**Hand-over after the visit: robot arm for tending and welding cells**

The customer builds machine-tending and arc-welding cells and sells them through dealers. He wants his own six-axis jointed robot arm, floor-mounted, 3,000 a year. He buys the control cabinet elsewhere. It supplies 230 V three-phase motor current and 24 V.

What he needs:

- Payload 6 kg at 1,450 mm, measured from the first axis to the wrist centre. The load's centre lies up to 80 mm ahead of the tool face and 60 mm off its middle.
- Another 15 kg of equipment on the elbow, typically a wire feeder.
- Work anywhere round the base, a full circle. It must also lean over backwards and reach 1,000 mm behind, because machine doors leave little room to turn.
- At least 130°/s on the three main axes and 280°/s on the wrist axes.
- Return to a taught point within 0.05 mm.
- IP54: there is coolant mist and weld spatter.
- At most 300 kg, the limit of the dealers' cranes.
- The base, with its sockets, fits a stand top of 750 × 550 mm. His stands have three M16 holes on a 500 mm circle, one of them in front.
- Tool face to ISO 9409-1-40-4-M6.
- Signal lines and a 6 mm air hose brought to the elbow, with nothing hanging off the arm below it.
- Position still known after a weekend without power. Each axis can be freed singly at the robot after a crash.
- A dealer's fitter can change any motor on site without taking a joint apart.

Factory cost of the arm should stay under €9,000, without the cabinet.

We would build it as firms in this trade do: our own machining, sheet metal, welding, paint and assembly, with outside foundries, forges, moulders, extruders, heat treaters, gear cutters, electronics houses and the usual dealers in motors and bearings.

The designer's answer:

**Loads with the arm stretched out**

Links of 150, 700 and 600 mm add up to the 1,450 mm. Leaning backwards, the wrist centre reaches 700 + 600 − 150 = 1,150 mm.

I estimate the lower arm at 40 kg, the elbow with its motors at 23, and the forearm and wrist at 14.4. Held level with both loads, axis 2 carries (40×0.35 + 23×0.7 + 12×1.1 + 2.4×1.3 + 6×1.445 + 15×0.755) × 9.81 = about 650 Nm. The tool load's centre is at most √(145² + 60²) = 157 mm from axis 5, which makes 9.2 Nm.

**Folding past the lower arm**

To flip over backwards, the forearm must fold to within 25° of the lower arm on either side. If both lay in one plane, their half widths of about 52 and 53 mm would clash within 105 / sin 25° = 250 mm of the elbow. So the lower arm stands to the right, and the forearm swings beside it.

**Reduction that leaves the centre hollow**

| Option for axes 1 to 3 | Result |
|---|---|
| Worm, 154:1, about 50% efficient | Axis 2 needs 650 / (154×0.5) = 8.4 Nm from the motor all the time |
| Bought precision reducers | Least play, but costly units on every main axis |
| Three spur stages in oil | 650 / (154×0.85) = 5.0 Nm; the motor stands aside and the centre stays free |

Spur trains win on cost and torque. Axes 1 and 2 share one train, so each of its gears is made 6,000 times a year. Axis 3 has a smaller train, and axis 4 has two spur stages.

| Axis | Ratio | Static need, Nm | Rated / peak, Nm | Speed |
|---|---|---|---|---|
| 1 | 154 | none from weight | 740 / 2,050 | 150°/s |
| 2 | 154 | 650 | 740 / 2,050 | 160°/s |
| 3 | 108 | 115 | 180 / 500 | 170°/s |
| 4 | 56 | 9.2 | 30 / 90 | 320°/s |
| 5 | 48 | 9.2 | 21 / 63 | 400°/s |
| 6 | 48 | 3.5 | 7.5 / 20 | 460°/s |

Axis 1 only accelerates. With an estimated 100 kg m², its motor's rotor included, it reaches full speed in 100 × 2.62 / 2,050 = 0.13 s. Axis 2 at full speed turns its motor at 160/6 × 154 = 4,100 rpm, so the large motors are wound for 5,000.

On axes 1 and 2 the output gear runs in two taper roller bearings. A tilt of 2,050 Nm gives each under 40 kN, against a static rating of 220. Ten M10 screws hold the hub by friction: 10 × 40 kN × 0.15 × 0.042 m = 2,520 Nm. That takes class 10.9, which the parts list must name: 8.8 screws, at about 30 kN, would slip at 1,890 Nm.

**Play in the gears**

Repeatability asks for little play. All spur flanks are ground after hardening and run on fixed centres. The last pinion of each train comes in six grades and is picked to leave 0.015 to 0.025 mm. On axis 1, 0.02 mm at a base radius of 121 mm is 0.6 arc minutes. With the faster stages I estimate 1.2 minutes, or 0.5 mm at full reach when the drive reverses.

**Wrist driven from the elbow**

Two motors of 1.4 kg at the wrist, 0.6 m further out than in the elbow, would add 2.8 × 9.81 × 0.6 = 16 Nm to axes 2 and 3 and need cables across axis 4. Instead they sit in the elbow. Belts of 2:1 drive two coaxial shafts through the forearm, and hypoid sets of 24:1 turn the wrist. A mitre pair carries the drive on to the flange and limits axis 6 to 20 Nm. No cable crosses axes 4 to 6.

**A full circle with a hard stop**

A fixed lug 32 mm wide against a 24 mm pin at 205 mm radius would cost 56 / 205 rad = 16° of the circle. So the pin on the base meets a swinging dog, which gives way by 26° to either side before it lands on a rubber buffer. At stall the pin takes 2,050 / 0.205 = 10 kN. It is meant to bend before the base cracks, and can be changed. But 10 kN, 61 mm above its collar, already stresses it to 450 N/mm², past the yield of C45. It needs a stronger steel, and the base a new check against that. Rubber on cast lugs stops axes 2 and 3.

**Iron at the shoulder, aluminium beyond the elbow**

The smallest section of the lower arm's beam, with 7 mm walls, has a modulus of about 50 cm³. The full 2,050 Nm would stress it to 41 N/mm², so stiffness decides. Aluminium of the same section would bend about 2.4 times as far, and the 300 kg limit leaves room for iron. Past the elbow, weight loads axes 2 and 3, so the housings there are aluminium. The forearm tube is iron, because two seal lips run directly on it.

| Pieces | Material | Process, and what it asks |
|---|---|---|
| Base | Cast iron | Sand cast on a core, milled |
| Frame, covers of gear cases 1 and 2, lower arm, forearm tube | Ductile iron | Sand cast on cores; 1.5° draft, about 3 mm of stock; tube turned and ground |
| Elbow housing and cover, motor cover, neck, wrist fork | Aluminium A356 | Sand cast on cores, milled |
| Output gears 1 to 3 | 16MnCr5 | Forged, turned, hobbed, case-hardened, ground |
| Other spur gears, pinion shafts | 16MnCr5 | Turned, hobbed, case-hardened, ground |
| Coaxial shafts | Hardened shaft steel | Sawn from ground tube and bar |
| Cross shaft, tool flange | 42CrMo4 | Turned, ground |
| Tilt drum, nose, stop pin | C45; the pin needs a stronger steel | Turned |
| Wrist cover | Aluminium 6061 | Turned |
| Lid, floor pan, gland plate, button panel | DC01 | Laser cut |
| Motor bracket | S235 | Laser cut, bent |
| Stop dog, pinion retainers | S355 | Laser cut |
| Shoulder damper, axis 1 buffers | NBR | Compression moulded |
| Axis 3 buffers, arm pad, motor cover gasket | NBR | Die cut |
| Other gaskets | Closed-cell foam | Die cut |
| Two circuit boards | FR4 | Etched, soldered |

Die casting the elbow housing would need a tool with a slide for the chamber in its front, spread over only 3,000 a year. The large output gear is forged because a bar blank of 262 × 150 mm would weigh 63 kg.

**Bought parts**

The main ones are six servo motors with brakes and resolvers, the bearings, seals, belts and pulleys, the hypoid and mitre sets, connectors, and the battery.

**Cables, position and brakes**

Seven cables and the air hose rise through the 56 mm bore of axis 1. Three cables and the hose go on through axis 2, the inside of the lower arm and the 32 mm bore of axis 3. Clamps on both sides of each of these axes spread the twist over some 400 mm. Only the leads of motors 1 and 2 run outside, on the turning frame.

A board in the base counts resolver turns, on a battery when the supply is off. Six buttons on the rear wall each release one brake from the cabinet's 24 V. Freed like this, axis 2 or 3 would drop the arm on anyone under it, so the cabinet must short the windings of motors 2 and 3 whenever their drives are off. The arm then sinks; how fast has to be worked out.

**Keeping mist out and oil in**

Lip seals close the turning joints and O-rings the pilots of motors 1 to 3. Foam gaskets are squeezed to two thirds by spacer sleeves, so they cannot be crushed.

**Assembly and service**

1. Press wheels and bearings onto their shafts on the bench, lay the trains into the frame and close the covers.
2. Fit motors 1 and 2, set the frame on the base and bolt its hub from below. Draw the harness up through the hub, clamp it in the base from below and close the floor pan.
3. Bolt on the lower arm, then the upper arm built on the bench.
4. Lead the harness on through the arm to the elbow, screw the finished wrist to the forearm, close the motor cover and end caps, fill with oil and set zero at the marks.

Motors 1 to 3 come out with their pinions, after four screws each; motor 3 lies under the motor cover. Prop the arm first, since the brake goes with the motor, and drain the oil. Motors 5 and 6 come out on their bracket, after motor 3 and their own pulleys.

**Check against the brief**

| Target | Verdict |
|---|---|
| 6 kg at 1,450 mm, load centre 80 / 60 mm | Met on static torque; axis 2 has 14% over the estimated load |
| 15 kg on the elbow | Met on torque, included in that load; three of the four M8 bosses are on the motor cover, whose hold is to be tested |
| Full circle; 1,000 mm behind | Met: ±180°; 1,150 mm |
| 130 and 280°/s | Met for each axis moving alone: at least 150 and 320. Motor 6 must also turn along with axis 5: both at 280°/s need (280 + 280) / 6 × 48 = 4,480 rpm of it, and axis 4 adds 93. The small motor must be ordered for that speed, which its listing doesn't name; to be tested |
| 0.05 mm repeatability | Missed by the 0.5 mm of play if a point is approached from changing sides. The controller must end every move to a taught point from the same side, at some cost in cycle time; to be tested that way |
| IP54 | To be tested |
| 300 kg | Met on estimate, 250 to 260 kg; to be weighed |
| Base 750 × 550, three M16 | Met: 660 × 484 with sockets; bolt heads sit in pockets |
| Tool face | Met: four M6 and a 6 mm dowel hole on a 40 mm circle, 50 mm rim, 25 mm recess |
| Lines to the elbow, nothing hanging | Met for these lines; missed for the leads of motors 1 and 2, which loop outside the turning frame. Cushioned clamps must hold them down on the casting, which needs bosses for them |
| Position after a weekend | To be tested on the 2.1 Ah battery |
| Axes freed singly | Met while the 24 V is on; a battery must back up the feed to the buttons, or nobody pinned by the arm can be freed when the cabinet is dead. It must not feed the relay that opens all six brakes, or they could stay open in a power cut |
| Any motor changed on site | Missed on motor 4: its pinion is bonded into a bearing in the neck, which must come off. The pinion must get bearings of its own and stay behind when the motor comes out |
| 3,000 a year | Depends on a gear cutter who can grind to ISO 1328 grade 4 |
| €9,000 | Not costed, which must be done before release; the shared train, spur gears, sand castings and flat sheet covers serve it |

Weak spots that stay open:

- The 0.5 mm of play on reversal will show in weld paths that change direction. The customer has yet to say what his seams allow; if it is less, the controller must make up for the play.
- Two small bearings run close to their static ratings at peak torque: an estimated 2.15 of 2.36 kN on axis 3, and 1.41 of 1.66 kN on axis 4. Both need an exact calculation, or larger bearings.
- Axis 2 may pass 120° only while axis 1 is within 95° of its middle. We must ask the customer whether his cells need low work to the rear.

The model below has none of the changes asked for above. No arm may be released without them.

design.py (build123d, millimetres) builds the pieces and their assembly, and ends with product, the parts list, where each made piece names the folder of its shop programs. Its other words: bodies: what moves as one, the first standing still; joins: how the copies of a body hold; joints: a tree, each at 0 in the pose drawn; stops: copies that meet at the end of a range; couples: gears, screws, belts and cables; followers: pushed along until they touch; cables: drawn only; order: each copy with the way it comes from, and how far; show: about six seconds of the product at work; stands: false if it is held, hung or bolted down; mounted: what a wall, door or bench holds; pushed: stays until it is moved on; yearly: how many are made in a year; spec: the ratings, loads, sizes and flows of such a product; drives: what moves each axis; tools: tool points with their payload. Part 1 of 5:

FILE: design.py
"""Six-axis industrial robot, 6 kg at 1450 mm: spur gear trains on axes 1 to 4, a hypoid wrist on axes 5 and 6."""

import functools
import math
from bisect import bisect
from collections import namedtuple
from contextlib import contextmanager
from itertools import accumulate

from build123d import *


# ---------------------------------------------------------------- axes
# Base and frame are drawn about the foot of axis 1, the lower arm about axis 2, all beyond it about axis 3.
AXIS2 = (150, 487)
ARM_LENGTH, WRIST_X, FLANGE_REACH = 700, 600, 65
POSE2, POSE3 = -17, 16
RANGES = {1: (-180, 180), 2: (-90, 150), 3: (-245, 65), 4: (-200, 200), 5: (-115, 115), 6: (-400, 400)}
ARM = Pos(AXIS2[0], 0, AXIS2[1]) * Rot(0, POSE2, 0)
ELBOW = ARM * Pos(0, 0, ARM_LENGTH) * Rot(0, POSE3, 0)
UP, DOWN, LEFT, RIGHT, FORE, AFT = (0, 0, 1), (0, 0, -1), (0, 1, 0), (0, -1, 0), (1, 0, 0), (-1, 0, 0)


def polar(radius, angle, about=(0, 0)):
    return about[0] + radius * math.cos(math.radians(angle)), about[1] + radius * math.sin(math.radians(angle))


def circle_of(diameter, count, start=0, about=(0, 0)):
    return [polar(diameter / 2, start + 360 * k / count, about) for k in range(count)]


def square_of(pitch, about=(0, 0)):
    return [(about[0] + u * pitch / 2, about[1] + v * pitch / 2) for u, v in ((1, 1), (-1, 1), (-1, -1), (1, -1))]


def bearing_angle(a, b):
    return math.degrees(math.atan2(b[1] - a[1], b[0] - a[0]))


def meet(a, from_a, b, from_b):
    """The point at these distances from a and b, to the right of the line from a to b."""
    span = math.dist(a, b)
    return polar(from_a, bearing_angle(a, b) - math.degrees(math.acos((from_a**2 + span**2 - from_b**2) / (2 * from_a * span))), a)


# ---------------------------------------------------------------- shop sizes
DRAFT, STOCK = 1.5, 3  # on castings
SLOPE = math.tan(math.radians(DRAFT))
LEAD = 0.5  # lead-in chamfer
SNUG, SLIP = 0.01, 0.03  # on a diameter: at a bearing; in a pilot or a bonded seat
TIGHT = {10: 0.02, 12: 0.025, 14: 0.025, 17: 0.03, 20: 0.035, 22: 0.055, 35: 0.07}  # under a keyed wheel, by its bore
DOWEL_ROOM = 0.5  # each way along a dowel's slot
CONE_TIGHT = 0.03  # under a taper roller bearing: m6
CUP_OVERSIZE, CAP_OVERSIZE = 0.04, 0.4  # of a drawn cup and of an end cover's rubber, before they are pressed in
RUBBER_GRIP = 0.3  # a hole in rubber under its sleeve
SHIM, END_FLOAT = 0.5, 0.3  # a shim is picked in steps of 0.05 to set preload or mesh; a pinion shaft floats
FOAM_T, FOAM_GAP = 3, 2  # a gasket of closed-cell foam, and the gap that its sleeves leave it
NOTCH_D = 18  # for the claws of a puller, behind a bearing's cup
O_CORD, O_DEPTH, O_WIDTH = 1.5, 1.2, 2  # an O-ring round a pilot, and its recess
WASHER = {4: (4.3, 9, 0.8), 5: (5.3, 10, 1), 8: (8.4, 16, 1.6)}  # ISO 7089
PITCH = {3: 0.5, 4: 0.7, 5: 0.8, 6: 1, 8: 1.25, 10: 1.5, 12: 1.75, 16: 2}
CLEAR = {3: 3.4, 4: 4.5, 5: 5.5, 6: 6.6, 8: 9, 10: 11, 16: 18}
CAP_HEAD = {3: (5.5, 2.5), 4: (7, 3), 5: (8.5, 4), 6: (10, 5), 8: (13, 6), 10: (16, 8)}  # ISO 4762: head, key
BUTTON_HEAD = {4: (7.6, 2.2, 2.5), 6: (10.5, 3.3, 4)}  # ISO 7380: head, height, key
PLUG_D, PLUG_PITCH, PLUG_LENGTH, PLUG_HEAD = 12, 1.5, 10, 17  # DIN 908 oil plug
CAP_D, CAP_WIDTH = 120, 12  # VK end cover
MARK_D = 3  # the dots that mark zero on each axis

# ---------------------------------------------------------------- gearing and motors
# All spur flanks are ground after hardening, to grade 4 of ISO 1328, and run on fixed centres. Their play comes off the thickness of
# each tooth. The fast pinions and the wrist's spur gears are thinner than the wheels, so that they run free in any case, warm or cold.
# The last pinion of each train is ground in grades, and picked to leave 0.015 to 0.025 at the tightest place of its wheel.
WHEEL_THIN, FAST_THIN, LAST_THIN, LAST_GRADES = 0.01, 0.03, 0.02, (0, 0.01, 0.02, 0.03, 0.04, 0.05)
Gear = namedtuple("Gear", "module count shift thin grades", defaults=[0, WHEEL_THIN, ()])
Ring = namedtuple("Ring", "bore outside width")
Key = namedtuple("Key", "width height length sunk")  # DIN 6885
Motor = namedtuple("Motor", "side body length cap pilot pitch screw flange shaft reach key")
MOTOR_PILOT = 4


def centres(a, b):
    return a.module * (a.count + b.count) / 2


def housed(ring):
    """The bore that a bearing is pressed into: M6."""
    return ring.outside - SNUG


def sliding(ring):
    """The bore that a bearing slides into, being pressed onto its shaft: H7."""
    return ring.outside + 2 * SNUG


def bonded(ring):
    """The stub that slips into a bearing which no anvil reaches, and is set there with retaining compound."""
    return ring.bore - 2 * SNUG


def tip(gear):
    return gear.module * (gear.count + 2 + 2 * gear.shift)


BIG_MOTOR = Motor(96, 138, 185, 80, 80, 81, 8, 10, 19, 30, Key(6, 6, 20, 3.5))
MID_MOTOR = Motor(76, 98, 126, 62, 50, 62, 6, 8, 14, 23, Key(5, 5, 16, 3))
SMALL_MOTOR = Motor(55, 82, 107, 46, 22, 44, 5, 7, 8, 30, Key(3, 3, 12, 1.8))


class Large:
    """The three spur stages of axes 1 and 2. Levels are measured from the cover's joint into the case."""

    name, motor = "Large", BIG_MOTOR
    wheel, slow_pinion = Gear(3, 86, -0.3), Gear(3, 14, 0.3, LAST_THIN, LAST_GRADES)
    slow_wheel, fast_pinion = Gear(1.5, 87), Gear(1.5, 17, 0, FAST_THIN)
    fast_wheel, motor_pinion = Gear(1.25, 93), Gear(1.25, 19, 0, FAST_THIN)
    wheel_at, slow_at, fast_at = (5, 34), (35.5, 53.5), (56, 68)
    back, back_wall, motor_level, shaft_end, cover_boss = 74, 110, 121, -40, -33
    # Each cup abuts a shoulder as narrow as the shim, inside which a relief clears the cage.
    main, cup, cup_tight, shim, relief = Ring(110, 150, 25), 20, SNUG, Ring(140, 150, SHIM), 5
    # The seals run on tracks that are smaller than the cones' seats, and a taper from the pilot's size leads each lip on.
    seal, pilot, open_back = Ring(105, 120, 7), 100, False
    slow_bearing, fast_bearing, motor_bearing, motor_bearing_at = Ring(20, 47, 14), Ring(15, 35, 11), Ring(30, 55, 9), 83
    # The slow wheel is shrunk on. Its fit alone holds 670 Nm, twice its peak torque.
    slow_seat, slow_seat_end, slow_hub, slow_key = 35, 55.5, (60, 55), Key(8, 7, 18, 4)
    fast_seat, fast_key = 20, Key(6, 6, 14, 3.5)
    hollow, shoulder, web, screw, screw_circle, screws, dowel, grip = 56, 120, 14, 10, 84, 10, 8, 20
    sleeve, lightening = 35, 18


class Small:
    """The three spur stages of axis 3."""

    name, motor = "Small", MID_MOTOR
    wheel, slow_pinion = Gear(2, 67, -0.35), Gear(2, 13, 0.35, LAST_THIN, LAST_GRADES)
    slow_wheel, fast_pinion = Gear(1.25, 64, -0.25), Gear(1.25, 14, 0.25, FAST_THIN)
    fast_wheel, motor_pinion = Gear(0.8, 78), Gear(0.8, 17, 0, FAST_THIN)
    wheel_at, slow_at, fast_at = (1.5, 23.5), (25, 36), (37, 44)
    back, back_wall, motor_level, shaft_end, cover_boss = 48, 75, 88, -44, -36
    main, cup, cup_tight, shim, relief = Ring(70, 100, 20), 16, 0.04, Ring(93, 100, SHIM), 4  # tight enough for warm aluminium
    seal, pilot, open_back = Ring(68, 90, 7), 64, True  # the back seal is fitted from the motor bay
    slow_bearing, fast_bearing, motor_bearing, motor_bearing_at = Ring(15, 35, 11), Ring(10, 30, 9), Ring(17, 35, 8), 54
    slow_seat, slow_seat_end, slow_hub, slow_key = 22, 40, (), Key(6, 6, 14, 3.5)  # the fit holds 184 Nm, against 97 at the peak
    fast_seat, fast_key = 12, Key(4, 4, 8, 2.5)
    hollow, shoulder, web, screw, screw_circle, screws, dowel, grip = 32, 76, 10, 8, 52, 8, 6, 18
    sleeve, lightening = 24, 8


class Case:
    """One gear case: its train, the side that its cover lies on, the joint's level, and where the four shafts stand."""

    def __init__(self, train, side, joint, axis, slow_angle, motor, mirrored=False):
        self.train, self.side, self.joint, self.axis, self.motor = train, side, joint, axis, motor
        self.inward = tuple(-v for v in side)
        self.slow = polar(centres(train.wheel, train.slow_pinion), slow_angle, axis)
        ends = (self.slow, centres(train.slow_wheel, train.fast_pinion)), (motor, centres(train.fast_wheel, train.motor_pinion))
        self.fast = meet(*ends[mirrored], *ends[not mirrored])


CASE1 = Case(Large, DOWN, 194, (0, 0), 138, (-170, -32))
CASE2 = Case(Large, RIGHT, -110, AXIS2, -87, (226, 268), mirrored=True)
CASE3 = Case(Small, RIGHT, -98, (0, 0), 180, (-84, -63))
PILOT_DEPTH = 4  # of an output shaft in the base or arm
SEPARABLE = Large.slow_bearing, Large.fast_bearing, Small.slow_bearing  # NJ bearings: each ring is pressed home by itself

# ---------------------------------------------------------------- base
BASE_R, BASE_HALF, BASE_REAR, BASE_RIM, BASE_WALL = 248, 242, -368, 84, 9
DECK_R, NECK_R, NECK_TOP = 193, 105, CASE1.joint + Large.shaft_end + PILOT_DEPTH
BOX_FRONT, BOX_HALF, BOX_TOP, BOX_MOUTH = -160, 150, 144, (-335, -186, -127, 127)
WING_FOOT, WING_KNEE = (-360, 20), (-266, 128)
FLOOR_BOLTS, BOLT_SEAT, LUG_X = circle_of(500, 3), 33, 280
STOP_PIN_X, STOP_PIN_D, STOP_PIN_SEAT, STOP_PIN_TOP, STOP_PIN_FLATS = 205, 24, 94, 172, 30
# The pin's shank goes deep into a solid block under the deck, and bears only below the boss. The drive's 10 kN at stall stress the
# iron to 85 N/mm2. A crash bends the pin, from 15 kN on, long before the base would crack, and the pin is then changed
STOP_SHANK, STOP_SHANK_FREE, STOP_THREAD, STOP_BLOCK = (28, 54), 10, (16, 16), (170, 230, -36, 36)
LID_REAR, LID_T, LID_LEVEL, LID_SLEEVE = -378, 3, BOX_TOP + FOAM_GAP, Ring(6.4, 10, FOAM_GAP)
RIM_HOLES, DECK_HOLES, WING_HOLES, MARK1_ANGLE = [(-70, -200), (42, -204)], [(-70, -160), (-10, -160)], [(-192, -165), (-232, -196)], -74  # blind M6 for equipment
LID_SCREWS = [(x, y) for x in (-346, -260, -175) for y in (-138, 138)] + [(x, y) for x in (-346, -175) for y in (-44, 44)]
PAN_LEVEL, PAN_T, PAN_GAP, PAN_FOAM_T, PAN_SLEEVE = 6, 2, 2.5, 6, Ring(6.4, 10, 4)  # the floor pan
LEDGE, LEDGE_WIDTH, LEDGE_BOSS_R = (PAN_LEVEL + PAN_SLEEVE.width, 20), 18, 11.5  # the pan's gasket bears on it
PAN_SCREWS = [(x, way * y) for x, y in ((-341, 74), (-339, 217), (-181, 219), (-122, 167), (-64, 219), (70, 214), (168, 150), (219, 52)) for way in (1, -1)]
PANEL_X, PANEL_CENTRE, PANEL_SIZE, PANEL_T = -362, (-66, 108), (140, 50), 2
BUTTONS = [(u, v) for v in (14, -14) for u in (-42, 0, 42)]
PANEL_SCREWS, PANEL_SLEEVE, PANEL_MOUTH = [(-62, 0), (62, 0)], Ring(4.3, 7, FOAM_GAP), (108, 42)
BUTTON_THREAD, BUTTON_BUSH = (6, 0.75), 5.5  # under each boot
ROUND_SOCKET, ROUND_SOCKET_D = (80, 105), 23
AIR_INLET, AIR_THREAD, AIR_REACH, HOSE_D = (30, 108), (14, 1), 14, 6
SOCKET_Y, SOCKET_SIZE, SOCKET_PITCH = 196, (113, 43), (103, 32)  # size 16 B bulkhead housings
SOCKET_MOUTH = (-41, 41, -17.5, 17.5)  # the panel cut-out of size 16 B
WING_ANGLE = bearing_angle(WING_FOOT, WING_KNEE)
EARTH_STUD, EARTH_LEVEL, EARTH_BOSS, LUG_T = (-315, 25), 96, 18, 0.8

# ---------------------------------------------------------------- frame
# Outlines are bands drawn anticlockwise round circles (u, v, radius).
FRAME_PARTING, DRUM_BACK = -40, -22
SKIRT = [(0, 0, 160), (*CASE1.slow, 90), (-214, 80, 24), (-142, FRAME_PARTING, 100), (-227.5, -102, 12), (-40, 140, 300), (0, 0, 160), (140, FRAME_PARTING, 24)]
SKIRT_ROOF = [(-165, 246, 0), (-97, 272, 40), (FRAME_PARTING, 274, 200), (105, 270, 200), (200, 256, 0)]
HUMP_ROWS = [(FRAME_PARTING, -234, -46, 295), (88, -229, -50, 291), (141, -186, -66, 289)]  # over train 1: y, both ends in x, top
SKIRT_RIM, PLATFORM_TOP, PLATFORM_Y, DUCT_Y, HUB_CAP_Y = 20, 310, (-95, 65), (-99, 68), 115
DUCT = [(-80, 275, 16), (125, 290, 24), (*AXIS2, 95), (-70, 378, 25)]
DRUM = [(*AXIS2, 163), (185, 318, 95), (217, 335, 93)]
DRUM_RIM, LOBE, LOBE_Y = 25, (*CASE2.motor, 77), -86
EYE, EYE_HOLE, EYE_Y = [(-2, 596, 35), (40, 520, 48), (110, 596, 42)], 34, (-51, -29)
COVER1_T, COVER1_BOSS_R, COVER2_T, COVER_SEAT, DRAIN_LEVEL = 12, 98, 20, 9, -16
COVER1_SCREWS = [polar(149, a) for a in (-75, -40, 0, 40, 75)] + [polar(79, a, CASE1.slow) for a in (88, 135)] + [(-227, 70), (-230, -20), (-225, -100), (-140, -132), (-50, -149)]
COVER1_DOWELS = [polar(150, -20), (-229, 25)]
COVER2_SCREWS = [polar(150, a, AXIS2) for a in range(0, 211, 35)] + [(76, 331), (135, 254), (208, 239), (286, 297), (298, 391)]
COVER2_DOWELS = [polar(151, 28, AXIS2), (265, 273)]
FRAME_PLUGS_UP, FRAME_PLUGS_BACK = [(-203, 46, 307), (-5, 122, 267)], [(140, 610), (258, 540), (262, 435)]
SUMP_PLUG = (CASE2.motor[0], -55, CASE1.joint)  # drains case 2 at its lowest point
COVER1_PLUGS, COVER2_PLUG = [(-200, -72), (85, 80)], (258, 512)
GLAND_PLATE, GLAND_ANGLE, GLAND_PLATE_SIZE, GLAND_PLATE_T = (-16, 366), -54, (112, 56), 3
POWER_GLANDS, SIGNAL_GLANDS, POWER_GLAND_D, SIGNAL_GLAND_D = [(-20, -8), (20, -8)], [(-30, 12), (30, 12)], 20, 12
GLAND_SCREWS = [(u, v) for u in (-48, 48) for v in (-20, 20)]
DAMPER2_R, DAMPER2_T, DAMPER2_SCREW = (100, 140), 45, polar(120, 240, AXIS2)
DAMPER2_WALL, DAMPER2_END, DAMPER2_SLEEVE = 5, 9, Ring(8.4, 14, 5)  # the rubber is a shoe on a cast lug
DAMPER2_LUG = DAMPER2_T - DAMPER2_SLEEVE.width
GAUGE_FACE, GAUGE_Y = [(42, 503, 9.5), (-25, 521, 9.5), (-25, 462, 9.5), (42, 478, 9.5)], -122  # for the calibration pendulum
GAUGE_HOLES, JACK_HOLE, COVER2_DIMPLE = [(38, 482), (38, 505)], (6, 475), polar(146, -72, AXIS2)
GLAND_RIB = [(-62, 415, 4), (-8, 454, 4)]
# The stop pin swings a dog aside until it meets a buffer on a cast lug, 2 degrees past either end of axis 1. The buffer lies
# almost behind the pin: 2050 Nm press it with 17 kN, and bend the dog with under 100 N/mm2
DOG_PIVOT, DOG_SEAT, DOG_LENGTH, DOG_HALF, DOG_T, DOG_SWING = (-126, 0), 176.5, 76, 16, 20, 26
DOG_SHOULDER, DOG_THREAD, DOG_HEAD, DOG_WASHER = (16, 25), (12, 18), (24, 11), Ring(16, 22, 1.5)
DOG_BOTTOM = DOG_SEAT - DOG_SHOULDER[1] + 2 * DOG_WASHER.width
DOG_BUFFER, DOG_BUFFER_T, DOG_BUFFER_AT, DOG_LUG_T = (50, DOG_T), 20, 47, 18
DOG_LEANS = {way: Pos(DOG_PIVOT) * Rot(0, 0, 180 + way * DOG_SWING) for way in (1, -1)}

# ---------------------------------------------------------------- lower arm
ARM_PARTING, ARM_WALL, ARM_CORNER = -200, 7, 14
ARM_ROWS = [(0, 78, -244, -151), (140, 74, -243, -153), (280, 66, -240, -158), (420, 60, -237, -163), (560, 55, -235, -167), (700, 52, -234, -168)]  # z, half width, outer y, inner y
ARM_FOOT_R, ARM_RING_R, ARM_FOOT_Y, ARM_HEAD_R, ARM_HEAD_Y = 82, 72, -254, 67, -247
ARM_BOSSES = [(x, z, y) for z, y in ((270, -245), (420, -242)) for x in (-37, 37)]
ARM_LUG_Z, ARM_LUG_Y = 588, -125
PAD_Z, PAD_SIZE, PAD_T, PAD_PITCH, PAD_CORNER = 576, (64, 40), 6, 38, 8
PAD_SCREWS, PAD_SLEEVE = [(-PAD_PITCH / 2, 0), (PAD_PITCH / 2, 0)], Ring(6.2, 8, 5)

# ---------------------------------------------------------------- elbow housing
TAIL_R, ELBOW_TOP, ELBOW_BOTTOM, ELBOW_FRONT, ELBOW_SIDE, ELBOW_SPLIT = 170, 103, -139, 185, -79, 28
NOSE_HALF, NOSE_TOP, CHIN_HALF, CHIN_BOTTOM, CHEEK_BOTTOM = 58, 68, 46, -110, -58
BAY_FLOOR, BAY_FRONT, SPLIT_FRONT, CHAMBER_BACK, SHELF_Y = -38, 138, 144, 150, -34
EGG, EGG_RIM = [(0, 0, 96), (-84, 0, 73)], 22
COVER3_T = 22
COVER3_SCREWS = [polar(85, s * a) for a in (12, 52, 105) for s in (1, -1)] + [(-99, -60), (-99, 60), (-146, 0)]
HOUSING_CLAMPS = [COVER3_SCREWS[k] for k in (2, 3, 5)]  # drilled right through, to hold the casting on the mill
COVER3_DOWELS, COVER3_PLUGS = [polar(86, 64), (-145, -16)], [(-118, 29), (-73, 50), CASE3.fast]
LUG3_X, LUG3_HALF, LUG3_Y, BUFFER_SIZE, BUFFER_T, BUFFER_CORNER = (102, 122), 21, -156, (18, 54), 8, 3  # the elbow's stop
COVER3_PAD, COVER3_PAD_Y, COVER3_PAD_HOLE, MARK3_ANGLE = (-10, 28, 55, 91), -128, (1, 74), 53
LOAD_HOLE, FAR_LOAD_HOLES = (-138, 66), [(-15, 55), (55, 52), (30, -95)]
SIDE_COVER_Y, BLISTER_Y, BULGE_Y, SIDE_WALL, USER_SOCKET, AIR_OUTLET = 58, 86, 124, 5, (-98, 42), (-130, 32)
SIDE_BOSS_R, LOAD_BOSS_Y = 9, SIDE_COVER_Y - 23  # of the cover screws' bosses; where those behind the far holes end
SIDE_SCREWS = [(-128, 78), (-58, 89), (120, 74), (-155, 8), (-66, -125), (126, -92)]
GASKET_T, GASKET_GAP = 1.2, WASHER[5][2]  # washers in the gasket stop the cover
SIDE_NOTCHES = 115, 90, 70, 180, 270, 0  # the way that each opens
BRACKET_X, BRACKET_T, BRACKET_SCREWS = 78, 4, [(127, 42), (127, -42), (100, -42)]
BLOCK, BLOCK_Y, BLOCK_SIZE, BLOCK_SCREWS = (-105, 26), -28, (44, 60, 44), [(-105, -10), (-105, 62)]  # the harness's connector block

# ---------------------------------------------------------------- axis 4 and the wrist's drive
WHEEL4, PINION4, FAST_WHEEL4, MOTOR_PINION4 = Gear(1, 96, -0.4), Gear(1, 12, 0.4, LAST_THIN, LAST_GRADES), Gear(0.7, 98, -0.25), Gear(0.7, 14, 0.25, FAST_THIN)
SHAFT4 = (0, -centres(WHEEL4, PINION4))
MOTOR4, MOTOR4_X = (0, SHAFT4[1] - centres(FAST_WHEEL4, MOTOR_PINION4)), 113
WHEEL4_AT, FAST4_AT, WHEEL4_SCREWS, WHEEL4_PILOT = (168, 182), (153, 161), circle_of(49, 6, 30), 38
SHAFT4_BEARING, PINION4_BEARING, SHAFT4_SEAT, SMALL_KEY = Ring(8, 22, 7), Ring(8, 24, 8), 10, Key(3, 3, 8, 1.8)
TUBE_BEARING, TUBE_SEAL, TUBE_SHIM, TUBE_BEARING_X = Ring(60, 78, 10), Ring(65, 85, 8), Ring(70, 78, SHIM), 296
# One seal in the neck and one in the wheel keep the oil with the gears in any pose, and the bearings beyond them run in grease.
# The chamber is filled to four fifths through the neck's plug, with the forearm pointing up.
NECK_SEAL, NECK_SEAL_X, WHEEL4_SEAL = Ring(60, 72, 8), 205, Ring(20, 28, 6)
OUTER_SHAFT, INNER_SHAFT = (20, 13, 97.2, 491.8), (10, 75, 505)  # diameters, then both ends
# When the forearm points down, the inner shaft hangs by its pulley on this washer, which runs dry on the outer shaft's ground end.
THRUST_WASHER = Ring(10, 18, 1)
SHAFT_BEARING, SHAFT_SEAL, SHAFT_NEEDLES = Ring(20, 32, 7), Ring(20, 35, 6), Ring(10, 14, 10)
NEEDLE_SEAL, NEEDLE_DEPTH, CIRCLIP, CIRCLIP_GROOVE = Ring(10, 14, 3), 14, Ring(19, 24, 1.2), 1.3  # DIN 471 for a shaft of 20
BELT_SCREW = 4  # in the motors' holes of 5.5: each motor shifts 0.75 either way to tension its belt
BELT_PITCH, BELT_TEETH, BELT_WIDTH, MOTOR_TEETH, SHAFT_TEETH, PULLEY_WIDTH = 5, 45, 9, 16, 32, 13  # HTD 225-5M-09
BELT_CENTRES = 50.9
MOTOR5, MOTOR6 = polar(BELT_CENTRES, 83), polar(BELT_CENTRES, -20)
PULLEY5_X, PULLEY6_X, PULLEY_HUB, MOTOR_PULLEY_HUB = 97, 83, 8, 13  # both belts run within the length of the motors' shafts

# ---------------------------------------------------------------- neck and forearm
NECK_FLANGE, NECK_SEAT, NECK_END = 204, 196, 317
NECK_ROWS = [(200, 56.2, 60, 4.4), (210, 56, 58, 3.1), (220, 55.8, 56.5, 2.35), (230, 55.5, 55.6, 2.05)]  # x, half width, half height, fullness
NECK_SCREWS = [(y, z) for y in (-46, 46) for z in (-44, 43)] + [(-24, -98), (24, -98)]
NECK_DOWELS, NECK_PLUG = [(-48, -31), (48, 30)], (18, -76)
TUBE_START, TUBE_WAIST, WRIST_JOINT, TUBE_R = 318.5, 430, 478, (53.5, 50)
FLARE_ROWS = [(TUBE_WAIST, 50, 50, 2), (440, 52, 50.6, 2.05), (450, 57.5, 52.5, 2.3), (460, 63, 54.3, 2.6), (470, 65.5, 55, 2.8), (481, 66, 55, 2.8)]  # x, half width, half height, fullness

# ---------------------------------------------------------------- wrist
FORK_ROWS = [(475, 66, 55, 2.8), (506, 65, 54, 2.8), (537, 61, 52, 2.9), (568, 56, 50, 3.1), (WRIST_X, 50, 47, 3.3)]
CHEEK_R, FORK_RIGHT, FORK_LEFT, WRIST_COVER_Y, SLOT_HALF = 52, -76, 56, 67, 20.5
WRIST_SCREWS, WRIST_SEAT = [(-46, 33), (46, 33), (-12, -46), (12, -46)], 494
WRIST_DOWELS, WRIST_PLUG, SCOOP_Y = [(-20, 46), (30, -45)], (518, 30), 38
WRIST_CAP, WRIST_RING_HOLES, WRIST_PAD_HOLES = (68, 8), circle_of(81, 6, 10, (WRIST_X, 0)), [(534, 14), (534, -14)]
WRIST_COVER_SCREWS = circle_of(91, 6, 30)
WRIST_GEAR, GEAR_WIDTH, GEAR_HUB, GEAR5_X, GEAR6_X, GEAR_ROOM = Gear(1, 38, 0, FAST_THIN), 9, 4, 480, 492, 508
PINION_DROP = 14  # the hypoid offset
PINION_Y = math.sqrt(centres(WRIST_GEAR, WRIST_GEAR) ** 2 - PINION_DROP**2)
PINIONS = [(PINION_Y, -PINION_DROP), (-PINION_Y, -PINION_DROP)]
# The front journal is wider than the pinion's teeth, so that these pass through its needle bush
PINION_BEARING, PINION_NEEDLES, NEEDLES_X, PINION_SHIM = Ring(12, 28, 12), Ring(17, 23, 12), 544, Ring(24, 28, SHIM)
# A pinion's thrust, 1850 N either way, goes through its shoulder or nut into the bearing, which lies between two shims. The inner one
# is picked for the mesh, then the outer one so that it stands proud by the nip and the retainer clamps the ring
PINION_BEARING_X = GEAR_ROOM + SHIM
PINION_NUT, RETAINER, RETAINER_SCREWS, RETAINER_NIP = Ring(12, 22, 4), Ring(24, 44, 4), circle_of(35, 3), 0.1
HYPOID_TEETH, HYPOID_D, HYPOID_FACE, HYPOID_HEEL, HYPOID_BACK, HYPOID_SCREWS = (2, 48), (58, 75), 40.5, 42, 48, circle_of(43, 6, 30)
HYPOID_RATIO = HYPOID_TEETH[1] // HYPOID_TEETH[0]
TILT_SEAL, TURN_SEAL, WHEEL_ROOM_D, WHEEL_ROOM_Y = Ring(70, 80, 5), Ring(70, 78, 5), 84, (-29, -51.5)  # left and right of the slot; round the turn wheel
DRUM_HALF, DRUM_STUB, DRUM_ENDS, DRUM_BORE, DRUM_SHOULDER = 26.5, 52, (-36, 42), 35, 32.5
BEVEL, BEVEL_FACE, BEVEL_BACK, BEVEL_HUB, BEVEL_BORE, BEVEL_PIN, BEVEL_KEY = Gear(1.5, 20), 7, 24, 22, 14, 20.5, Key(5, 5, 10, 3)
# The bevel shaft stands rigid in a double-row bearing in the right cheek. The drum runs on it, and in the cover on the left.
# One shim each sets the turn wheel, the tilt wheel, both mitre gears, and the preload of drum and tool spindle
CHEEK_BEARING, CHEEK_BEARING_AT, CHEEK_SHIM = Ring(17, 40, 17.5), 46, Ring(28, 40, SHIM)
TILT_BEARING, TILT_BEARING_Y, TILT_SHIM, SHAFT_SHIM = Ring(17, 35, 10), 53, Ring(25, 35, SHIM), Ring(17, 24, SHIM)
DRUM_BEARING_AT = BEVEL_BACK + SHIM
TURN_HUB = DRUM_BEARING_AT + TILT_BEARING.width + SHIM, CHEEK_BEARING_AT
NOSE_THREAD, NOSE_D, NOSE_AT = 35, 38, (17.5, 26, 56.5)
NOSE_FLATS, NOSE_FLATS_LENGTH, NOSE_SHIM = 34, 6, Ring(NOSE_THREAD, NOSE_D, SHIM)  # a spanner 4 thick swings clear of the cheeks
# The tool spindle goes right across the drum: its outer bearings are 70 apart, and 90 Nm give none of them over 1.5 kN
FLANGE_BEARING, FLANGE_BEARINGS_X, FLANGE_SEAL = Ring(17, 30, 7), (BEVEL_BACK + SHIM, 44), Ring(20, 30, 5)
TAIL_BEARING, TAIL_X = Ring(12, 28, 8), -27
FLANGE_D, FLANGE_T, FLANGE_RECESS, FLANGE_CIRCLE = 50, 8, 25, 40  # ISO 9409-1-40-4-M6

# ---------------------------------------------------------------- harness
# Cushioned clamps hold it on both sides of axes 1 to 3, so that each axis twists some 400 of free length.
Clamp = namedtuple("Clamp", "bore reach nut")  # reach: from the loop to its screw
HARNESS_CLAMP, TRUNK_CLAMP, ELBOW_CLAMP, CLAMP_T, CLAMP_WIDTH = Clamp(30, 27, 0), Clamp(22, 22, 5), Clamp(22, 22, 0), 2.5, 15
POWER_LEAD, SIGNAL_LEAD = 11, 7  # of motors 1 and 2
# Where the seven cables and the air hose lie in their clamp, and the four of them that go on to the elbow.
BUNDLE = [(3.9, 8.1), (10.3, -3.5), (5.2, -9.7), (-11.3, -2.2), (-7.4, 5.9), (-4.2, -8.5), (-0.8, -0.2), (11.5, 3.4)]
TRUNKS = [(-4.4, 0), (3.9, 5.8), (3.9, -5.8), (8, 0)]
BASE_CLAMP_SCREW, BASE_CLAMP_SEAT = (-105, HARNESS_CLAMP.reach), 62
DUCT_CLAMP_SCREW, DUCT_CLAMP_LEAN = (78, 392), 232
ARM_CLAMPS, ARM_CLAMP_GRIP = [(200, -157), (545, -168)], 12  # z, and the y of the screw's seat
ELBOW_CLAMP_SCREW, ELBOW_CLAMP_SEAT = (-56, -5), -7
LINERS, LINER_FLANGE, LINER_OVERSIZE = {Large: Ring(45, 50, 25), Small: Ring(28, 32, 22)}, 3, 0.08  # where the trunks turn into the lower arm

# ---------------------------------------------------------------- boards
BOARD_T, STANDOFF, STANDOFF_D, STANDOFF_FLOOR = 1.6, 12, 4.2, 5
SMB_CENTRE, SMB_SIZE, SMB_HOLES = (-262, 40), (120, 100), [(u, v) for u in (-55, 5, 55) for v in (-45, 45)]
BRAKE_BOARD_SIZE, BRAKE_BOARD_HOLES = (104, 40), [(-21, 0), (21, 0)]
SMB_PLUGS = {"supply": (-40, -38), "battery": (-10, 42), "resolver 1": (52, 30), "resolver 2": (52, 10), "resolvers 3 to 6": (52, -20)}
PLUG_HEIGHT = 10
BATTERY, BATTERY_SIZE, BATTERY_SCREWS = (-262, -75), (60, 46, 18), [(-300, -75), (-224, -75)]


# ================================================================ sketches and features
def flat(side, level):
    """The plane square to a side at that coordinate; points on it are (x, y), (x, z) or (y, z)."""
    return Plane.YZ.offset(level) if side[0] else Plane.XZ.offset(-level) if side[1] else Plane.XY.offset(level)


def on(side, level, points=((0, 0),), turn=0):
    """Places on a face, each with its z along that side."""
    plane = flat(side, level)
    return [Plane(plane.from_local_coords(p), plane.x_dir, side).location * Rot(0, 0, turn) for p in points]


def radial(radius, angle, level):
    """A place on the side of a round boss about z, with its own z pointing outward."""
    return Rot(0, 0, angle) * on(FORE, radius, [(0, level)])[0]


def band(circles, inset=0):
    """The outline of a band drawn anticlockwise round circles (u, v, radius)."""
    rings = [((u, v), r - inset) for u, v, r in circles]
    if len(rings) == 1:
        return Wire([Edge.make_circle(rings[0][1], Plane(rings[0][0]))])
    pairs = list(zip(rings, rings[1:] + rings[:1]))
    ways = [bearing_angle(a, b) - math.degrees(math.acos((ra - rb) / math.dist(a, b))) for (a, ra), (b, rb) in pairs]
    edges = []
    for ((a, ra), (b, rb)), way, onward in zip(pairs, ways, ways[1:] + ways[:1]):
        edges.append(Edge.make_line(polar(ra, way, a), polar(rb, way, b)))
        edges.append(Edge.make_three_point_arc(polar(rb, way, b), polar(rb, way + (onward - way) % 360 / 2, b), polar(rb, onward, b)))
    return Wire(edges)


def oblong(u0, u1, v0, v1, radius):
    return [(u1 - radius, v1 - radius, radius), (u0 + radius, v1 - radius, radius), (u0 + radius, v0 + radius, radius), (u1 - radius, v0 + radius, radius)]


def contour(points):
    """An outline through corners (u, v, radius); a point (u, v) between two corners bows that side into an arc."""
    corners = [k for k, p in enumerate(points) if len(p) == 3]
    edges = []
    for k, n in zip(corners, corners[1:] + [len(points)]):
        run = [p[:2] for p in (points + points[:1])[k : n + 1]]
        edges.append(Edge.make_line(*run) if len(run) == 2 else Edge.make_three_point_arc(*run))
    face = Face(Wire(edges))
    for u, v, radius in (points[k] for k in corners if points[k][2]):
        face = face.fillet_2d(radius, [face.vertices().sort_by_distance((u, v))[0]])
    run = face.outer_wire().order_edges()
    first = min(range(len(run)), key=lambda k: (run[k].center() - Vector(points[0][:2])).length)
    return Wire(run[first:] + run[:first])


def layered(side, layers, edges=(0, 0)):
    """A solid ruled through layers (level, outline), the rims of its first and last face rounded by edges."""
    solid = Solid.make_loft([flat(side, level) * wire for level, wire in layers], ruled=True)
    for (level, _), radius in zip((layers[0], layers[-1]), edges):
        if radius:
            plane = flat(side, level)
            solid = solid.fillet(radius, [e for e in solid.edges() if all(abs(plane.to_local_coords(e @ t).Z) < 1e-4 for t in (0, 0.4, 1))])
    return solid


def drafted(circles, side, levels, parting=None, edges=(0, 0), inset=0, slope=SLOPE):
    """A block with the outline of a band, widest at the parting (its first level, if not given)."""
    parting = levels[0] if parting is None else parting
    stops = [levels[0], parting, levels[1]] if min(levels) < parting < max(levels) else levels
    return layered(side, [(level, band(circles, inset + slope * abs(level - parting))) for level in stops], edges)


def prism(wire, side, a, b):
    return Solid.extrude(flat(side, a) * Face(wire), Vector(*map(abs, side)) * (b - a))


def rod(point, radius, side, a, b):
    return prism(band([(*point, radius)]), side, a, b)


def spun(corners, place=Location()):
    """A solid of revolution about the z of a place, from corners (r, z, radius) of its half section."""
    return Solid.revolve(Plane.XZ * Face(contour([(*c, 0)[:3] for c in corners])), 360, Axis.Z).moved(place)


def oval(x, half_width, half_height, fullness):
    """A section across the forearm: fullness 2 is an ellipse. Both halves lean in from the parting at y = 0."""
    edges = []
    for wide in (half_width, -half_width):
        lean = SLOPE * half_width * min(1, 2 * (fullness - 2))
        turns = [k * math.pi / 400 for k in range(401)]
        rise = [abs(math.sin(t)) ** (2 / fullness) if 0 < k < 400 else 0 for k, t in enumerate(turns)]
        fine = [Vector(x, wide * r, (half_height - lean * r) * math.copysign(abs(math.cos(t)) ** (2 / fullness), math.cos(t))) for t, r in zip(turns, rise)]
        run = [0, *accumulate((b - a).length for a, b in zip(fine, fine[1:]))]
        spots = [(bisect(run, s := run[-1] * k / 12) - 1, s) for k in range(1, 12)]
        points = [fine[0], *(fine[i] + (fine[i + 1] - fine[i]) * ((s - run[i]) / (run[i + 1] - run[i])) for i, s in spots), fine[-1]]
        ways = [Vector(0, way * wide, -lean).normalized() * (run[-1] / 12) for way in (1, -1)]
        edges.append(Edge.make_spline(points, ways, parameters=list(range(13)), scale=False))
    return Wire(edges)


def blend(builder, body, radius):
    """Adds a body to the part that is being built, with a fillet where they meet."""
    joined = builder.part + body
    add(joined.fillet(radius, new_edges(builder.part, body, combined=joined)), mode=Mode.REPLACE)


def stepped(steps, inside=False):
    """One side of a turned half section, as points (r, z), from steps (diameter, from, to). Corners that stand out are chamfered,
    and a taper spans any gap between two steps."""
    points, out = [], -1 if inside else 1
    for k, (d, start, end) in enumerate(steps):
        for z, way, n in ((start, 1, k - 1), (end, -1, k + 1)):
            drop = (out * (d - steps[n][0]) / 2 if z in steps[n][1:] else 0) if 0 <= n < len(steps) else math.inf
            size = min(LEAD, drop, (end - start) / 3) if d and drop >= 0.3 else 0
            points += [(d / 2 - out * size, z), (d / 2, z + way * size)][::way] if size else [(d / 2, z)]
    return list(dict.fromkeys(points))


def turned(outside, inside=None):
    """Revolves a stepped shaft or ring about z."""
    section = stepped(outside) + stepped(inside or [(0, outside[0][1], outside[-1][2])], True)[::-1]
    with BuildSketch(Plane.XZ, mode=Mode.PRIVATE) as half:
        Polygon(*section, align=None)
    revolve(half.sketch, Axis.Z)


def tooth_flank(gear, steps=2):
    """Radii and half angles up an involute flank of 20 degrees."""
    pitch, pressure = gear.module * gear.count / 2, math.radians(20)
    base, root, top = pitch * math.cos(pressure), tip(gear) / 2 - 2.25 * gear.module, tip(gear) / 2
    involute = lambda angle: math.tan(angle) - angle
    half = lambda r: math.degrees((math.pi / 2 + 2 * gear.shift * math.tan(pressure) - gear.thin / gear.module) / gear.count + involute(pressure) - involute(math.acos(min(base / r, 1))))
    start = base if base > root + 0.05 else root
    radii = [start + (top - start) * (k / steps) ** 1.3 for k in range(steps + 1)]
    return [(r, half(r)) for r in [root] * (start > root) + radii]


def cut_teeth(gear, start, end):
    """Cuts the gaps of a spur gear between two levels; a tooth stands on +x."""
    flank, step, edges = tooth_flank(gear, 2 if gear.count > 30 else 4), 360 / gear.count, []
    for k in range(gear.count):
        rise, fall = [polar(r, k * step - a) for r, a in flank], [polar(r, k * step + a) for r, a in flank[::-1]]
        curve = (lambda p: Edge.make_three_point_arc(*p)) if gear.count > 30 else (lambda p: Edge.make_spline([Vector(q) for q in p]))
        stem = 1 - len(flank) % 2
        edges += [Edge.make_line(*rise[:2])] * stem + [curve(rise[stem:]), Edge.make_line(rise[-1], polar(flank[-1][0] + 0.1, k * step))]
        edges += [Edge.make_line(polar(flank[-1][0] + 0.1, k * step), fall[0]), curve(fall[: len(fall) - stem])] + [Edge.make_line(*fall[-2:])] * stem
        edges.append(Edge.make_line(fall[-1], polar(flank[0][0], (k + 1) * step - flank[0][1])))
    gaps = Face(Wire.make_circle(tip(gear) / 2 + 2), [Wire(edges)])
    extrude(Pos(0, 0, start) * gaps, end - start, dir=UP, mode=Mode.SUBTRACT, clean=False)


# Machined features. Each is cut into the part that is being built and noted in CUTS, for the piece's programs.
Cut = namedtuple("Cut", "kind places d depth above more")
CUTS = []


def feature(kind, places, d, depth, above, section, more=None):
    CUTS.append(Cut(kind, places, d, depth, above, more))
    tool = spun([(0, above), *section])
    add([tool.moved(place) for place in places], mode=Mode.SUBTRACT, clean=False)


def drill_point(d, depth):
    return [(d / 2, -depth), (0, -depth - d / 2 / math.tan(math.radians(59)))]


def drilled(places, d, depth, above=1):
    feature("drill", places, d, depth, above, [(d / 2, above), *drill_point(d, depth)])


def tapped(places, d, depth, above=1, pitch=None):
    pitch = pitch or PITCH[d]
    core = round(d - pitch + 0.01, 1)
    feature("tap", places, d, depth, above, [(d / 2, above), (d / 2, -depth), (core / 2, -depth), *drill_point(core, depth + 2 * pitch)], pitch)

def reamed(places, d, depth):
    feature("ream", places, d, depth, 1, [(d / 2 + 0.3, 1), (d / 2 + 0.3, 0), (d / 2, -0.3), (d / 2, -depth), (d / 2 - 0.1, -depth), *drill_point(d - 0.2, depth + 0.5)])


def dowel_slot(side, level, point, toward, d, depth, through=0):
    """The seat of a dowel that only keeps a piece from turning: a slot that points at the dowel or pilot which locates it"""
    place, centre = on(side, level, [point, toward])
    way = (place.inverse() * centre).position
    place *= Rot(0, 0, bearing_angle((0, 0), (way.X, way.Y)))
    drilled([place], d - 0.2, through or depth + 0.5)
    CUTS.append(Cut("oblong", [place], d + SNUG, depth, 1, DOWEL_ROOM))
    with BuildSketch(Plane(place).offset(-0.3), mode=Mode.PRIVATE) as slot:
        SlotCenterToCenter(2 * DOWEL_ROOM, d + SNUG)
    extrude(slot.sketch, 0.3 - depth, mode=Mode.SUBTRACT, clean=False)
    extrude(slot.sketch, 0.6, taper=-45, mode=Mode.SUBTRACT, clean=False)


def dowel_seats(side, level, points, d, depth, through=0):
    """A slot for the first dowel of a pair, and a reamed hole for the second."""
    reamed(on(side, level, points[1:]), d, through or depth)
    dowel_slot(side, level, *points, d, depth, through)


def recessed(places, d, depth, above=1):
    """A flat-bottomed clearance: a counterbore, spot face or relief."""
    feature("recess", places, d, depth, above, [(d / 2, above), (d / 2, -depth), (0, -depth)])


def bored(places, d, depth, chamfered=True):
    """A seat with its lead-in."""
    mouth = [(d / 2 + LEAD + 1.5, 1.5), (d / 2, -LEAD)] if chamfered else [(d / 2, 1.5)]
    feature("seat", places, d, depth, 1.5, [*mouth, (d / 2, -depth), (0, -depth)], chamfered)


def faced(side, level, circles=None, height=STOCK + 1):
    """Mills down to a level: the whole side, or inside the outline of a band."""
    region = band(circles or oblong(-900, 900, -900, 900, 50))
    CUTS.append(Cut("face", on(side, level), 0, 0, height, flat(side, level) * region))
    add(prism(region, side, level, level + sum(side) * height), mode=Mode.SUBTRACT, clean=False)


def key_slot(d, key, middle):
    """The P9 seat of a parallel key in a shaft along z, on +x."""
    place, width = Plane((d / 2, 0, middle), UP, FORE).location, key.width - 2 * SNUG
    CUTS.append(Cut("slot", [place], width, key.sunk, 1, key.length))
    with BuildSketch(Plane(place).offset(-key.sunk), mode=Mode.PRIVATE) as slot:
        SlotOverall(key.length, width)
    extrude(slot.sketch, key.sunk + 0.5, mode=Mode.SUBTRACT, clean=False)


def keyway(d, key, start, end):
    """The groove for a parallel key in a hub along z, on +x."""
    reach = d / 2 + key.height - key.sunk + 0.2
    CUTS.append(Cut("keyway", [Pos(0, 0, start)], key.width, end - start, 0, reach))
    with Locations((0, 0, start)):
        Box(reach, key.width, end - start, align=(Align.MIN, Align.CENTER, Align.MIN), mode=Mode.SUBTRACT)


def oil_ports(places, depth=PLUG_LENGTH + 4, above=4):
    recessed(places, PLUG_HEAD + 2, 0, above)
    tapped(places, PLUG_D, depth, pitch=PLUG_PITCH)


def clamp_screw_hole(places, wall):
    """A screw from outside holds a cable clamp inside a closed casting"""
    recessed(places, 12, 0, 3)
    drilled(places, CLEAR[6], wall + 1)


def zero_mark(places):
    """Two of these dots stand side by side when an axis is at zero: there the turn counters are set"""
    drilled(places, MARK_D, 1, 2)


def cup_depth(train, in_cover):
    """How far under its wall's face a main bearing's cup stands. In the cover, the cone abuts the wheel's hub."""
    return train.main.width - train.wheel_at[0] if in_cover else train.cup


def seal_back(case, in_cover):
    """The level of a main seal's back. Where its wall's outside can be reached, it lies flush with that and is changed from there."""
    train = case.train
    closed = train.back + train.cup + train.relief + train.seal.width + 0.5
    return train.cover_boss if in_cover else train.back_wall if train.open_back else closed


def notched(place, radius, depth):
    """Two notches in the shoulder of a seat of this radius, so that a puller's claws reach behind the cup."""
    reach = radius - NOTCH_D / 2 - 0.3
    CUTS.append(Cut("notch", [place], NOTCH_D, depth, 1, reach))
    add([rod((x, 0), NOTCH_D / 2, UP, -depth, 1).moved(place) for x in (reach, -reach)], mode=Mode.SUBTRACT, clean=False)


def bearing_seats(case, in_cover=False):
    """The seats of a train's three shafts in the back of its case or in its cover, with the main shaft's seal."""
    train = case.train
    side, level, shim, play = (case.inward, case.joint, SHIM, END_FLOAT) if in_cover else (case.side, case.joint + train.back, 0, 0)
    deeper, floor, seal = -sum(side), cup_depth(train, in_cover) + shim, case.joint + seal_back(case, in_cover)
    bored(on(side, level, [case.axis]), train.main.outside - train.cup_tight, floor)
    shoulder = on(side, level + deeper * floor, [case.axis])
    recessed(shoulder, train.shim.bore, train.relief - shim)
    notched(shoulder[0] * Rot(0, 0, 90), train.main.outside / 2, train.relief - shim)
    if in_cover or train.open_back:
        bored(on(case.side if in_cover else case.inward, seal, [case.axis]), train.seal.outside, train.seal.width + 0.5 * (not in_cover))
    else:
        bored(on(side, seal - train.seal.width - 0.5, [case.axis]), train.seal.outside, train.seal.width + 0.5)
    for point, ring in ((case.slow, train.slow_bearing), (case.fast, train.fast_bearing)):
        bored(on(side, level, [point]), housed(ring) if ring in SEPARABLE else sliding(ring), ring.width + play)
        recessed(on(side, level + deeper * (ring.width + play), [point]), ring.outside - 6, 1)


def sealed_seat(side, level, point, d, depth):
    """A pilot's seat, with the recess for its O-ring at the mouth."""
    recessed(on(side, level, [point]), d + 2 * O_WIDTH, O_DEPTH)
    bored(on(side, level - sum(side) * O_DEPTH, [point]), d, depth - O_DEPTH)


def motor_seat(case):
    """The pinion's own bearing slides into the bore under the motor's pilot."""
    train, motor, level = case.train, case.train.motor, case.joint + case.train.motor_level
    mouth, floor = level - MOTOR_PILOT - 1, case.joint + train.motor_bearing_at - END_FLOAT
    sealed_seat(case.inward, level, case.motor, motor.pilot, MOTOR_PILOT + 1)
    bored(on(case.inward, mouth, [case.motor]), sliding(train.motor_bearing), mouth - floor)
    recessed(on(case.inward, floor, [case.motor]), train.motor_bearing.outside - 6, floor - case.joint - train.back + 1)
    tapped(on(case.inward, level, square_of(motor.pitch, case.motor)), motor.screw, 2 * motor.screw + 5)


def shaft_holes(case, about=None):
    """The screw circle of an output shaft as points on its link; the dowel takes the first place."""
    return circle_of(case.train.screw_circle, case.train.screws + 1, 0, about or case.axis)


def shaft_flange(case, about):
    """The pilot, screw holes and dowel slot that take an output shaft on the base or the lower arm."""
    train, level, holes = case.train, case.joint + case.train.shaft_end, shaft_holes(case, about)
    bored(on(case.inward, level + PILOT_DEPTH, [about]), train.pilot + SLIP, PILOT_DEPTH)
    drilled(on(case.inward, level, holes[1:]), CLEAR[train.screw], train.grip + STOCK)
    dowel_slot(case.inward, level, holes[0], about, train.dowel, 11)


# ================================================================ base
WING_MIDDLE = [(a + b) / 2 for a, b in zip(WING_FOOT, WING_KNEE)]
SOCKETS = [Pos(WING_MIDDLE[0], y, WING_MIDDLE[1]) * Rot(0, -WING_ANGLE, 0) * Pos(6, 0, 0) for y in (SOCKET_Y, -SOCKET_Y)]
SOCKET_SCREWS = [Pos(u * SOCKET_PITCH[0] / 2, v * SOCKET_PITCH[1] / 2) for u in (-1, 1) for v in (-1, 1)]
PANEL_SEAT = on(AFT, PANEL_X, [PANEL_CENTRE])[0]
PANEL = PANEL_SEAT * Pos(0, 0, FOAM_GAP)
EQUIPMENT_FLOOR = 9  # of a boss, under its thread
EQUIPMENT_HOLES = (RIM_HOLES, BASE_RIM, 12), (WING_HOLES, WING_KNEE[1], 12), (DECK_HOLES, BASE_RIM + 10, 17)  # points, level, depth
PANEL_OUTLINE = [(PANEL_CENTRE[0] + u * (PANEL_SIZE[0] - PANEL_SIZE[1]) / 2, PANEL_CENTRE[1], PANEL_SIZE[1] / 2) for u in (1, -1)]


def panel_mouth():
    return band(oblong(*[way * size / 2 for size in PANEL_MOUTH for way in (-1, 1)], 4))


def bolt_pockets(grow=0):
    """The outlines of the two side pockets and of the notch in front."""
    x, y = FLOOR_BOLTS[1]
    sides = [oblong(x - 33 - grow, x + 38 + grow, a, b, 8 + grow) for a, b in ((y - 26 - grow, 300), (-300, 26 + grow - y))]
    return [*sides, oblong(FLOOR_BOLTS[0][0] - 24 - grow, 340, -24 - grow, 24 + grow, 12 + grow)]


def wings(inset, foot):
    rise = lambda z: WING_FOOT[0] + (z - WING_FOOT[1]) / math.tan(math.radians(WING_ANGLE)) + 1.3 * inset
    half = lambda z: BASE_HALF - inset - SLOPE * (z + STOCK) - 0.6
    layers = [(z, band(oblong(rise(z), BOX_FRONT - inset - 1 - SLOPE * z, -half(z), half(z), 7))) for z in (foot, WING_KNEE[1] - inset)]
    return layered(UP, layers, (0, 5))


def base_disc(corner):
    side = BASE_HALF - 168
    return [(0, 0, BASE_R), (32, side, 168), *oblong(-240, 0, -BASE_HALF, BASE_HALF, corner)[1:3], (32, -side, 168)]


def pan_outline(inset):
    """The base's foot, drawn in by so much"""
    corner = inset + 8
    rear = oblong(BASE_REAR + 4, 0, -BASE_HALF, BASE_HALF, corner)[1:3]
    disc = base_disc(corner)
    return Face(band([*disc[:2], *rear, disc[-1]], inset)) - [Face(band(pocket)) for pocket in bolt_pockets(inset + 0.5)]


def ledge_opening():
    return pan_outline(BASE_WALL + LEDGE_WIDTH) - [Face(band([(*p, LEDGE_BOSS_R)])) for p in PAN_SCREWS]


@functools.cache
def base_skin():
    with BuildPart() as skin:
        add(drafted(base_disc(10), UP, (-STOCK, BASE_RIM), edges=(0, 7)))
        blend(skin, spun([(0, 60), (DECK_R + 1, 60), (DECK_R, BASE_RIM + 6, 4), (NECK_R + 2, BASE_RIM + 18, 12), (NECK_R - 1, NECK_TOP + STOCK), (0, NECK_TOP + STOCK)]), 3)
        add(drafted(oblong(BASE_REAR, -200, 0.3 - BASE_HALF, BASE_HALF - 0.3, 8), UP, (-STOCK, WING_FOOT[1]), edges=(0, 4)))
        add(wings(0, WING_FOOT[1] - 3))
        add(drafted(oblong(BASE_REAR + 1, BOX_FRONT + 4, -BOX_HALF - 4, BOX_HALF + 4, 12), UP, (-STOCK, BOX_TOP + STOCK)))
        add([drafted(pocket, UP, (BOX_TOP, BOLT_SEAT + 2), edges=(0, 4), parting=BOLT_SEAT, slope=-SLOPE) for pocket in bolt_pockets()], mode=Mode.SUBTRACT)
        add(drafted(oblong(220, LUG_X, -34, 34, 14), UP, (-STOCK, BOLT_SEAT + 2), edges=(0, 4)))
        add(drafted([(STOP_PIN_X, 0, 18)], UP, (60, STOP_PIN_SEAT + 2)))
    return skin.part


@functools.cache
def base_room():
    """The hollow underside with its ribs and the rear box"""
    inner, low = BASE_HALF - BASE_WALL, -STOCK - 1
    with BuildPart() as room:
        add(drafted(base_disc(22), UP, (low, BASE_RIM - BASE_WALL), edges=(0, 6), inset=BASE_WALL))
        add(drafted(oblong(BASE_REAR + BASE_WALL + 4, -200, 1 - inner, inner - 1, 8), UP, (low, 13)))
        add(wings(BASE_WALL, 9))
        add(drafted(oblong(BASE_REAR + BASE_WALL + 1, BOX_FRONT - BASE_WALL + 2, BASE_WALL - BOX_HALF - 2, BOX_HALF - BASE_WALL + 2, 12), UP, (low, BOX_TOP - 16), edges=(0, 5)))
        add(spun([(0, 60), (DECK_R - 12, 60), (DECK_R - 12, BASE_RIM - 4, 4), (0, BASE_RIM + 18)]))
        add(prism(band(oblong(BOX_FRONT - 20, BOX_FRONT + 20, -80, 80, 4)), UP, 60, BASE_RIM - 4))  # the step under the deck ends blunt at the box
        add(drafted([(0, 0, NECK_R - 14)], UP, (40, CASE1.joint + Large.shaft_end - Large.grip - 2), edges=(0, 8)))
        add(prism(band(oblong(*BOX_MOUTH, 14)), UP, 100, BOX_TOP + STOCK + 1))
        add(rod((0, 0), Large.hollow / 2, UP, 100, NECK_TOP + STOCK + 1))
        add([prism(band(pocket), UP, low - 1, BOX_TOP) for pocket in bolt_pockets(10)], mode=Mode.SUBTRACT)
        extrude(Pos(0, 0, LEDGE[0]) * (pan_outline(2) - ledge_opening()), LEDGE[1] - LEDGE[0], dir=UP, mode=Mode.SUBTRACT)
        add([rod(p, 8, UP, LEDGE[0], LEDGE[0] + 20) for p in PAN_SCREWS] + [prism(band(oblong(*STOP_BLOCK, 14)), UP, LEDGE[0], 100)], mode=Mode.SUBTRACT)
        add([rod(p, 9, UP, level - depth - EQUIPMENT_FLOOR, level) for points, level, depth in EQUIPMENT_HOLES for p in points], mode=Mode.SUBTRACT)
        add([prism(band(oblong(NECK_R - 12, BASE_R, -4, 4, 3)), UP, 34, 110).rotate(Axis.Z, a) for a in (0, 60, 120, 240, 300)], mode=Mode.SUBTRACT)
        add(prism(band([(BASE_REAR + 20, EARTH_STUD[1], 12), (*EARTH_STUD, 12)]), UP, EARTH_LEVEL - EARTH_BOSS, EARTH_LEVEL + 2), mode=Mode.SUBTRACT)
        add(rod(BASE_CLAMP_SCREW, 10, UP, BASE_CLAMP_SEAT - 2, BASE_RIM + 14), mode=Mode.SUBTRACT)
        add([prism(band(oblong(*SOCKET_MOUTH, 6)), UP, -22, 1).moved(place) for place in SOCKETS])
        add(prism(panel_mouth(), UP, -32, 7).moved(PANEL_SEAT))
        add(prism(band([(ROUND_SOCKET[0] + 22, PANEL_CENTRE[1], 29), (*PANEL_OUTLINE[1][:2], 29)]), FORE, BASE_REAR - 2, PANEL_X))
    return room.part


def make_base():
    with BuildPart() as base:
        add(base_skin())
        add(base_room(), mode=Mode.SUBTRACT)
        faced(DOWN, 0)
        tapped(on(DOWN, LEDGE[0], PAN_SCREWS), 6, 12)
        recessed(on(DOWN, CASE1.joint + Large.shaft_end - Large.grip, shaft_holes(CASE1)[1:]), 2 * Large.screw - 1, 0, 3)
        recessed(on(DOWN, BASE_CLAMP_SEAT, [BASE_CLAMP_SCREW]), 22, 0, 3)
        tapped(on(DOWN, BASE_CLAMP_SEAT, [BASE_CLAMP_SCREW]), 6, 10)
        faced(UP, NECK_TOP)
        recessed(on(UP, EARTH_LEVEL, [EARTH_STUD]), 26, 0, 3)
        tapped(on(UP, EARTH_LEVEL, [EARTH_STUD]), 6, 11)
        faced(UP, BOX_TOP, oblong(-460, BOX_FRONT + 48, -230, 230, 35))
        shaft_flange(CASE1, CASE1.axis)
        tapped(on(UP, BOX_TOP, LID_SCREWS), 6, 9)
        stop_pin = lambda depth: on(UP, STOP_PIN_SEAT - depth, [(STOP_PIN_X, 0)])
        recessed(stop_pin(0), 38, 0, 3)
        recessed(stop_pin(0), STOP_SHANK[0] + 0.5, STOP_SHANK_FREE)
        bored(stop_pin(STOP_SHANK_FREE), STOP_SHANK[0], STOP_SHANK[1] + 1 - STOP_SHANK_FREE, False)
        tapped(stop_pin(STOP_SHANK[1] + 1), STOP_THREAD[0], STOP_THREAD[1] + 2)
        recessed(on(UP, BOLT_SEAT, FLOOR_BOLTS), 36, 0, 3)
        drilled(on(UP, BOLT_SEAT, FLOOR_BOLTS), CLEAR[16], BOLT_SEAT + 1)  # three M16 floor bolts on a 500 circle
        tapped([socket * screw for socket in SOCKETS for screw in SOCKET_SCREWS], 4, 10)
        tapped([PANEL_SEAT * Pos(p) for p in PANEL_SCREWS], 4, 13)
        tapped(on(AFT, PANEL_X, [ROUND_SOCKET]), 20, 15, pitch=1.5)
        tapped(on(AFT, PANEL_X, [AIR_INLET]), AIR_THREAD[0], 15, pitch=AIR_THREAD[1])
        for points, level, depth in EQUIPMENT_HOLES:
            tapped(on(UP, level, points), 6, depth, 2)
        zero_mark([radial(NECK_R - 0.6, MARK1_ANGLE, NECK_TOP - 5)])
    return base.part


# ================================================================ frame and its gear covers
GLAND_FACE = Plane(flat(RIGHT, DUCT_Y[0] - 1).from_local_coords(GLAND_PLATE), FORE, RIGHT).location * Rot(0, 0, GLAND_ANGLE)
SUMP = on(DOWN, SUMP_PLUG[2], [SUMP_PLUG[:2]])[0]


def gland_outline(inset):
    half_length, half_width = (size / 2 - inset for size in GLAND_PLATE_SIZE)
    return [(*polar(math.hypot(u, v), GLAND_ANGLE + bearing_angle((0, 0), (u, v)), GLAND_PLATE), r) for u, v, r in oblong(-half_length, half_length, -half_width, half_width, 8)]


def motor_pad(case, grow):
    half = case.train.motor.side / 2 + grow
    return oblong(case.motor[0] - half, case.motor[0] + half, case.motor[1] - half, case.motor[1] + half, 10)
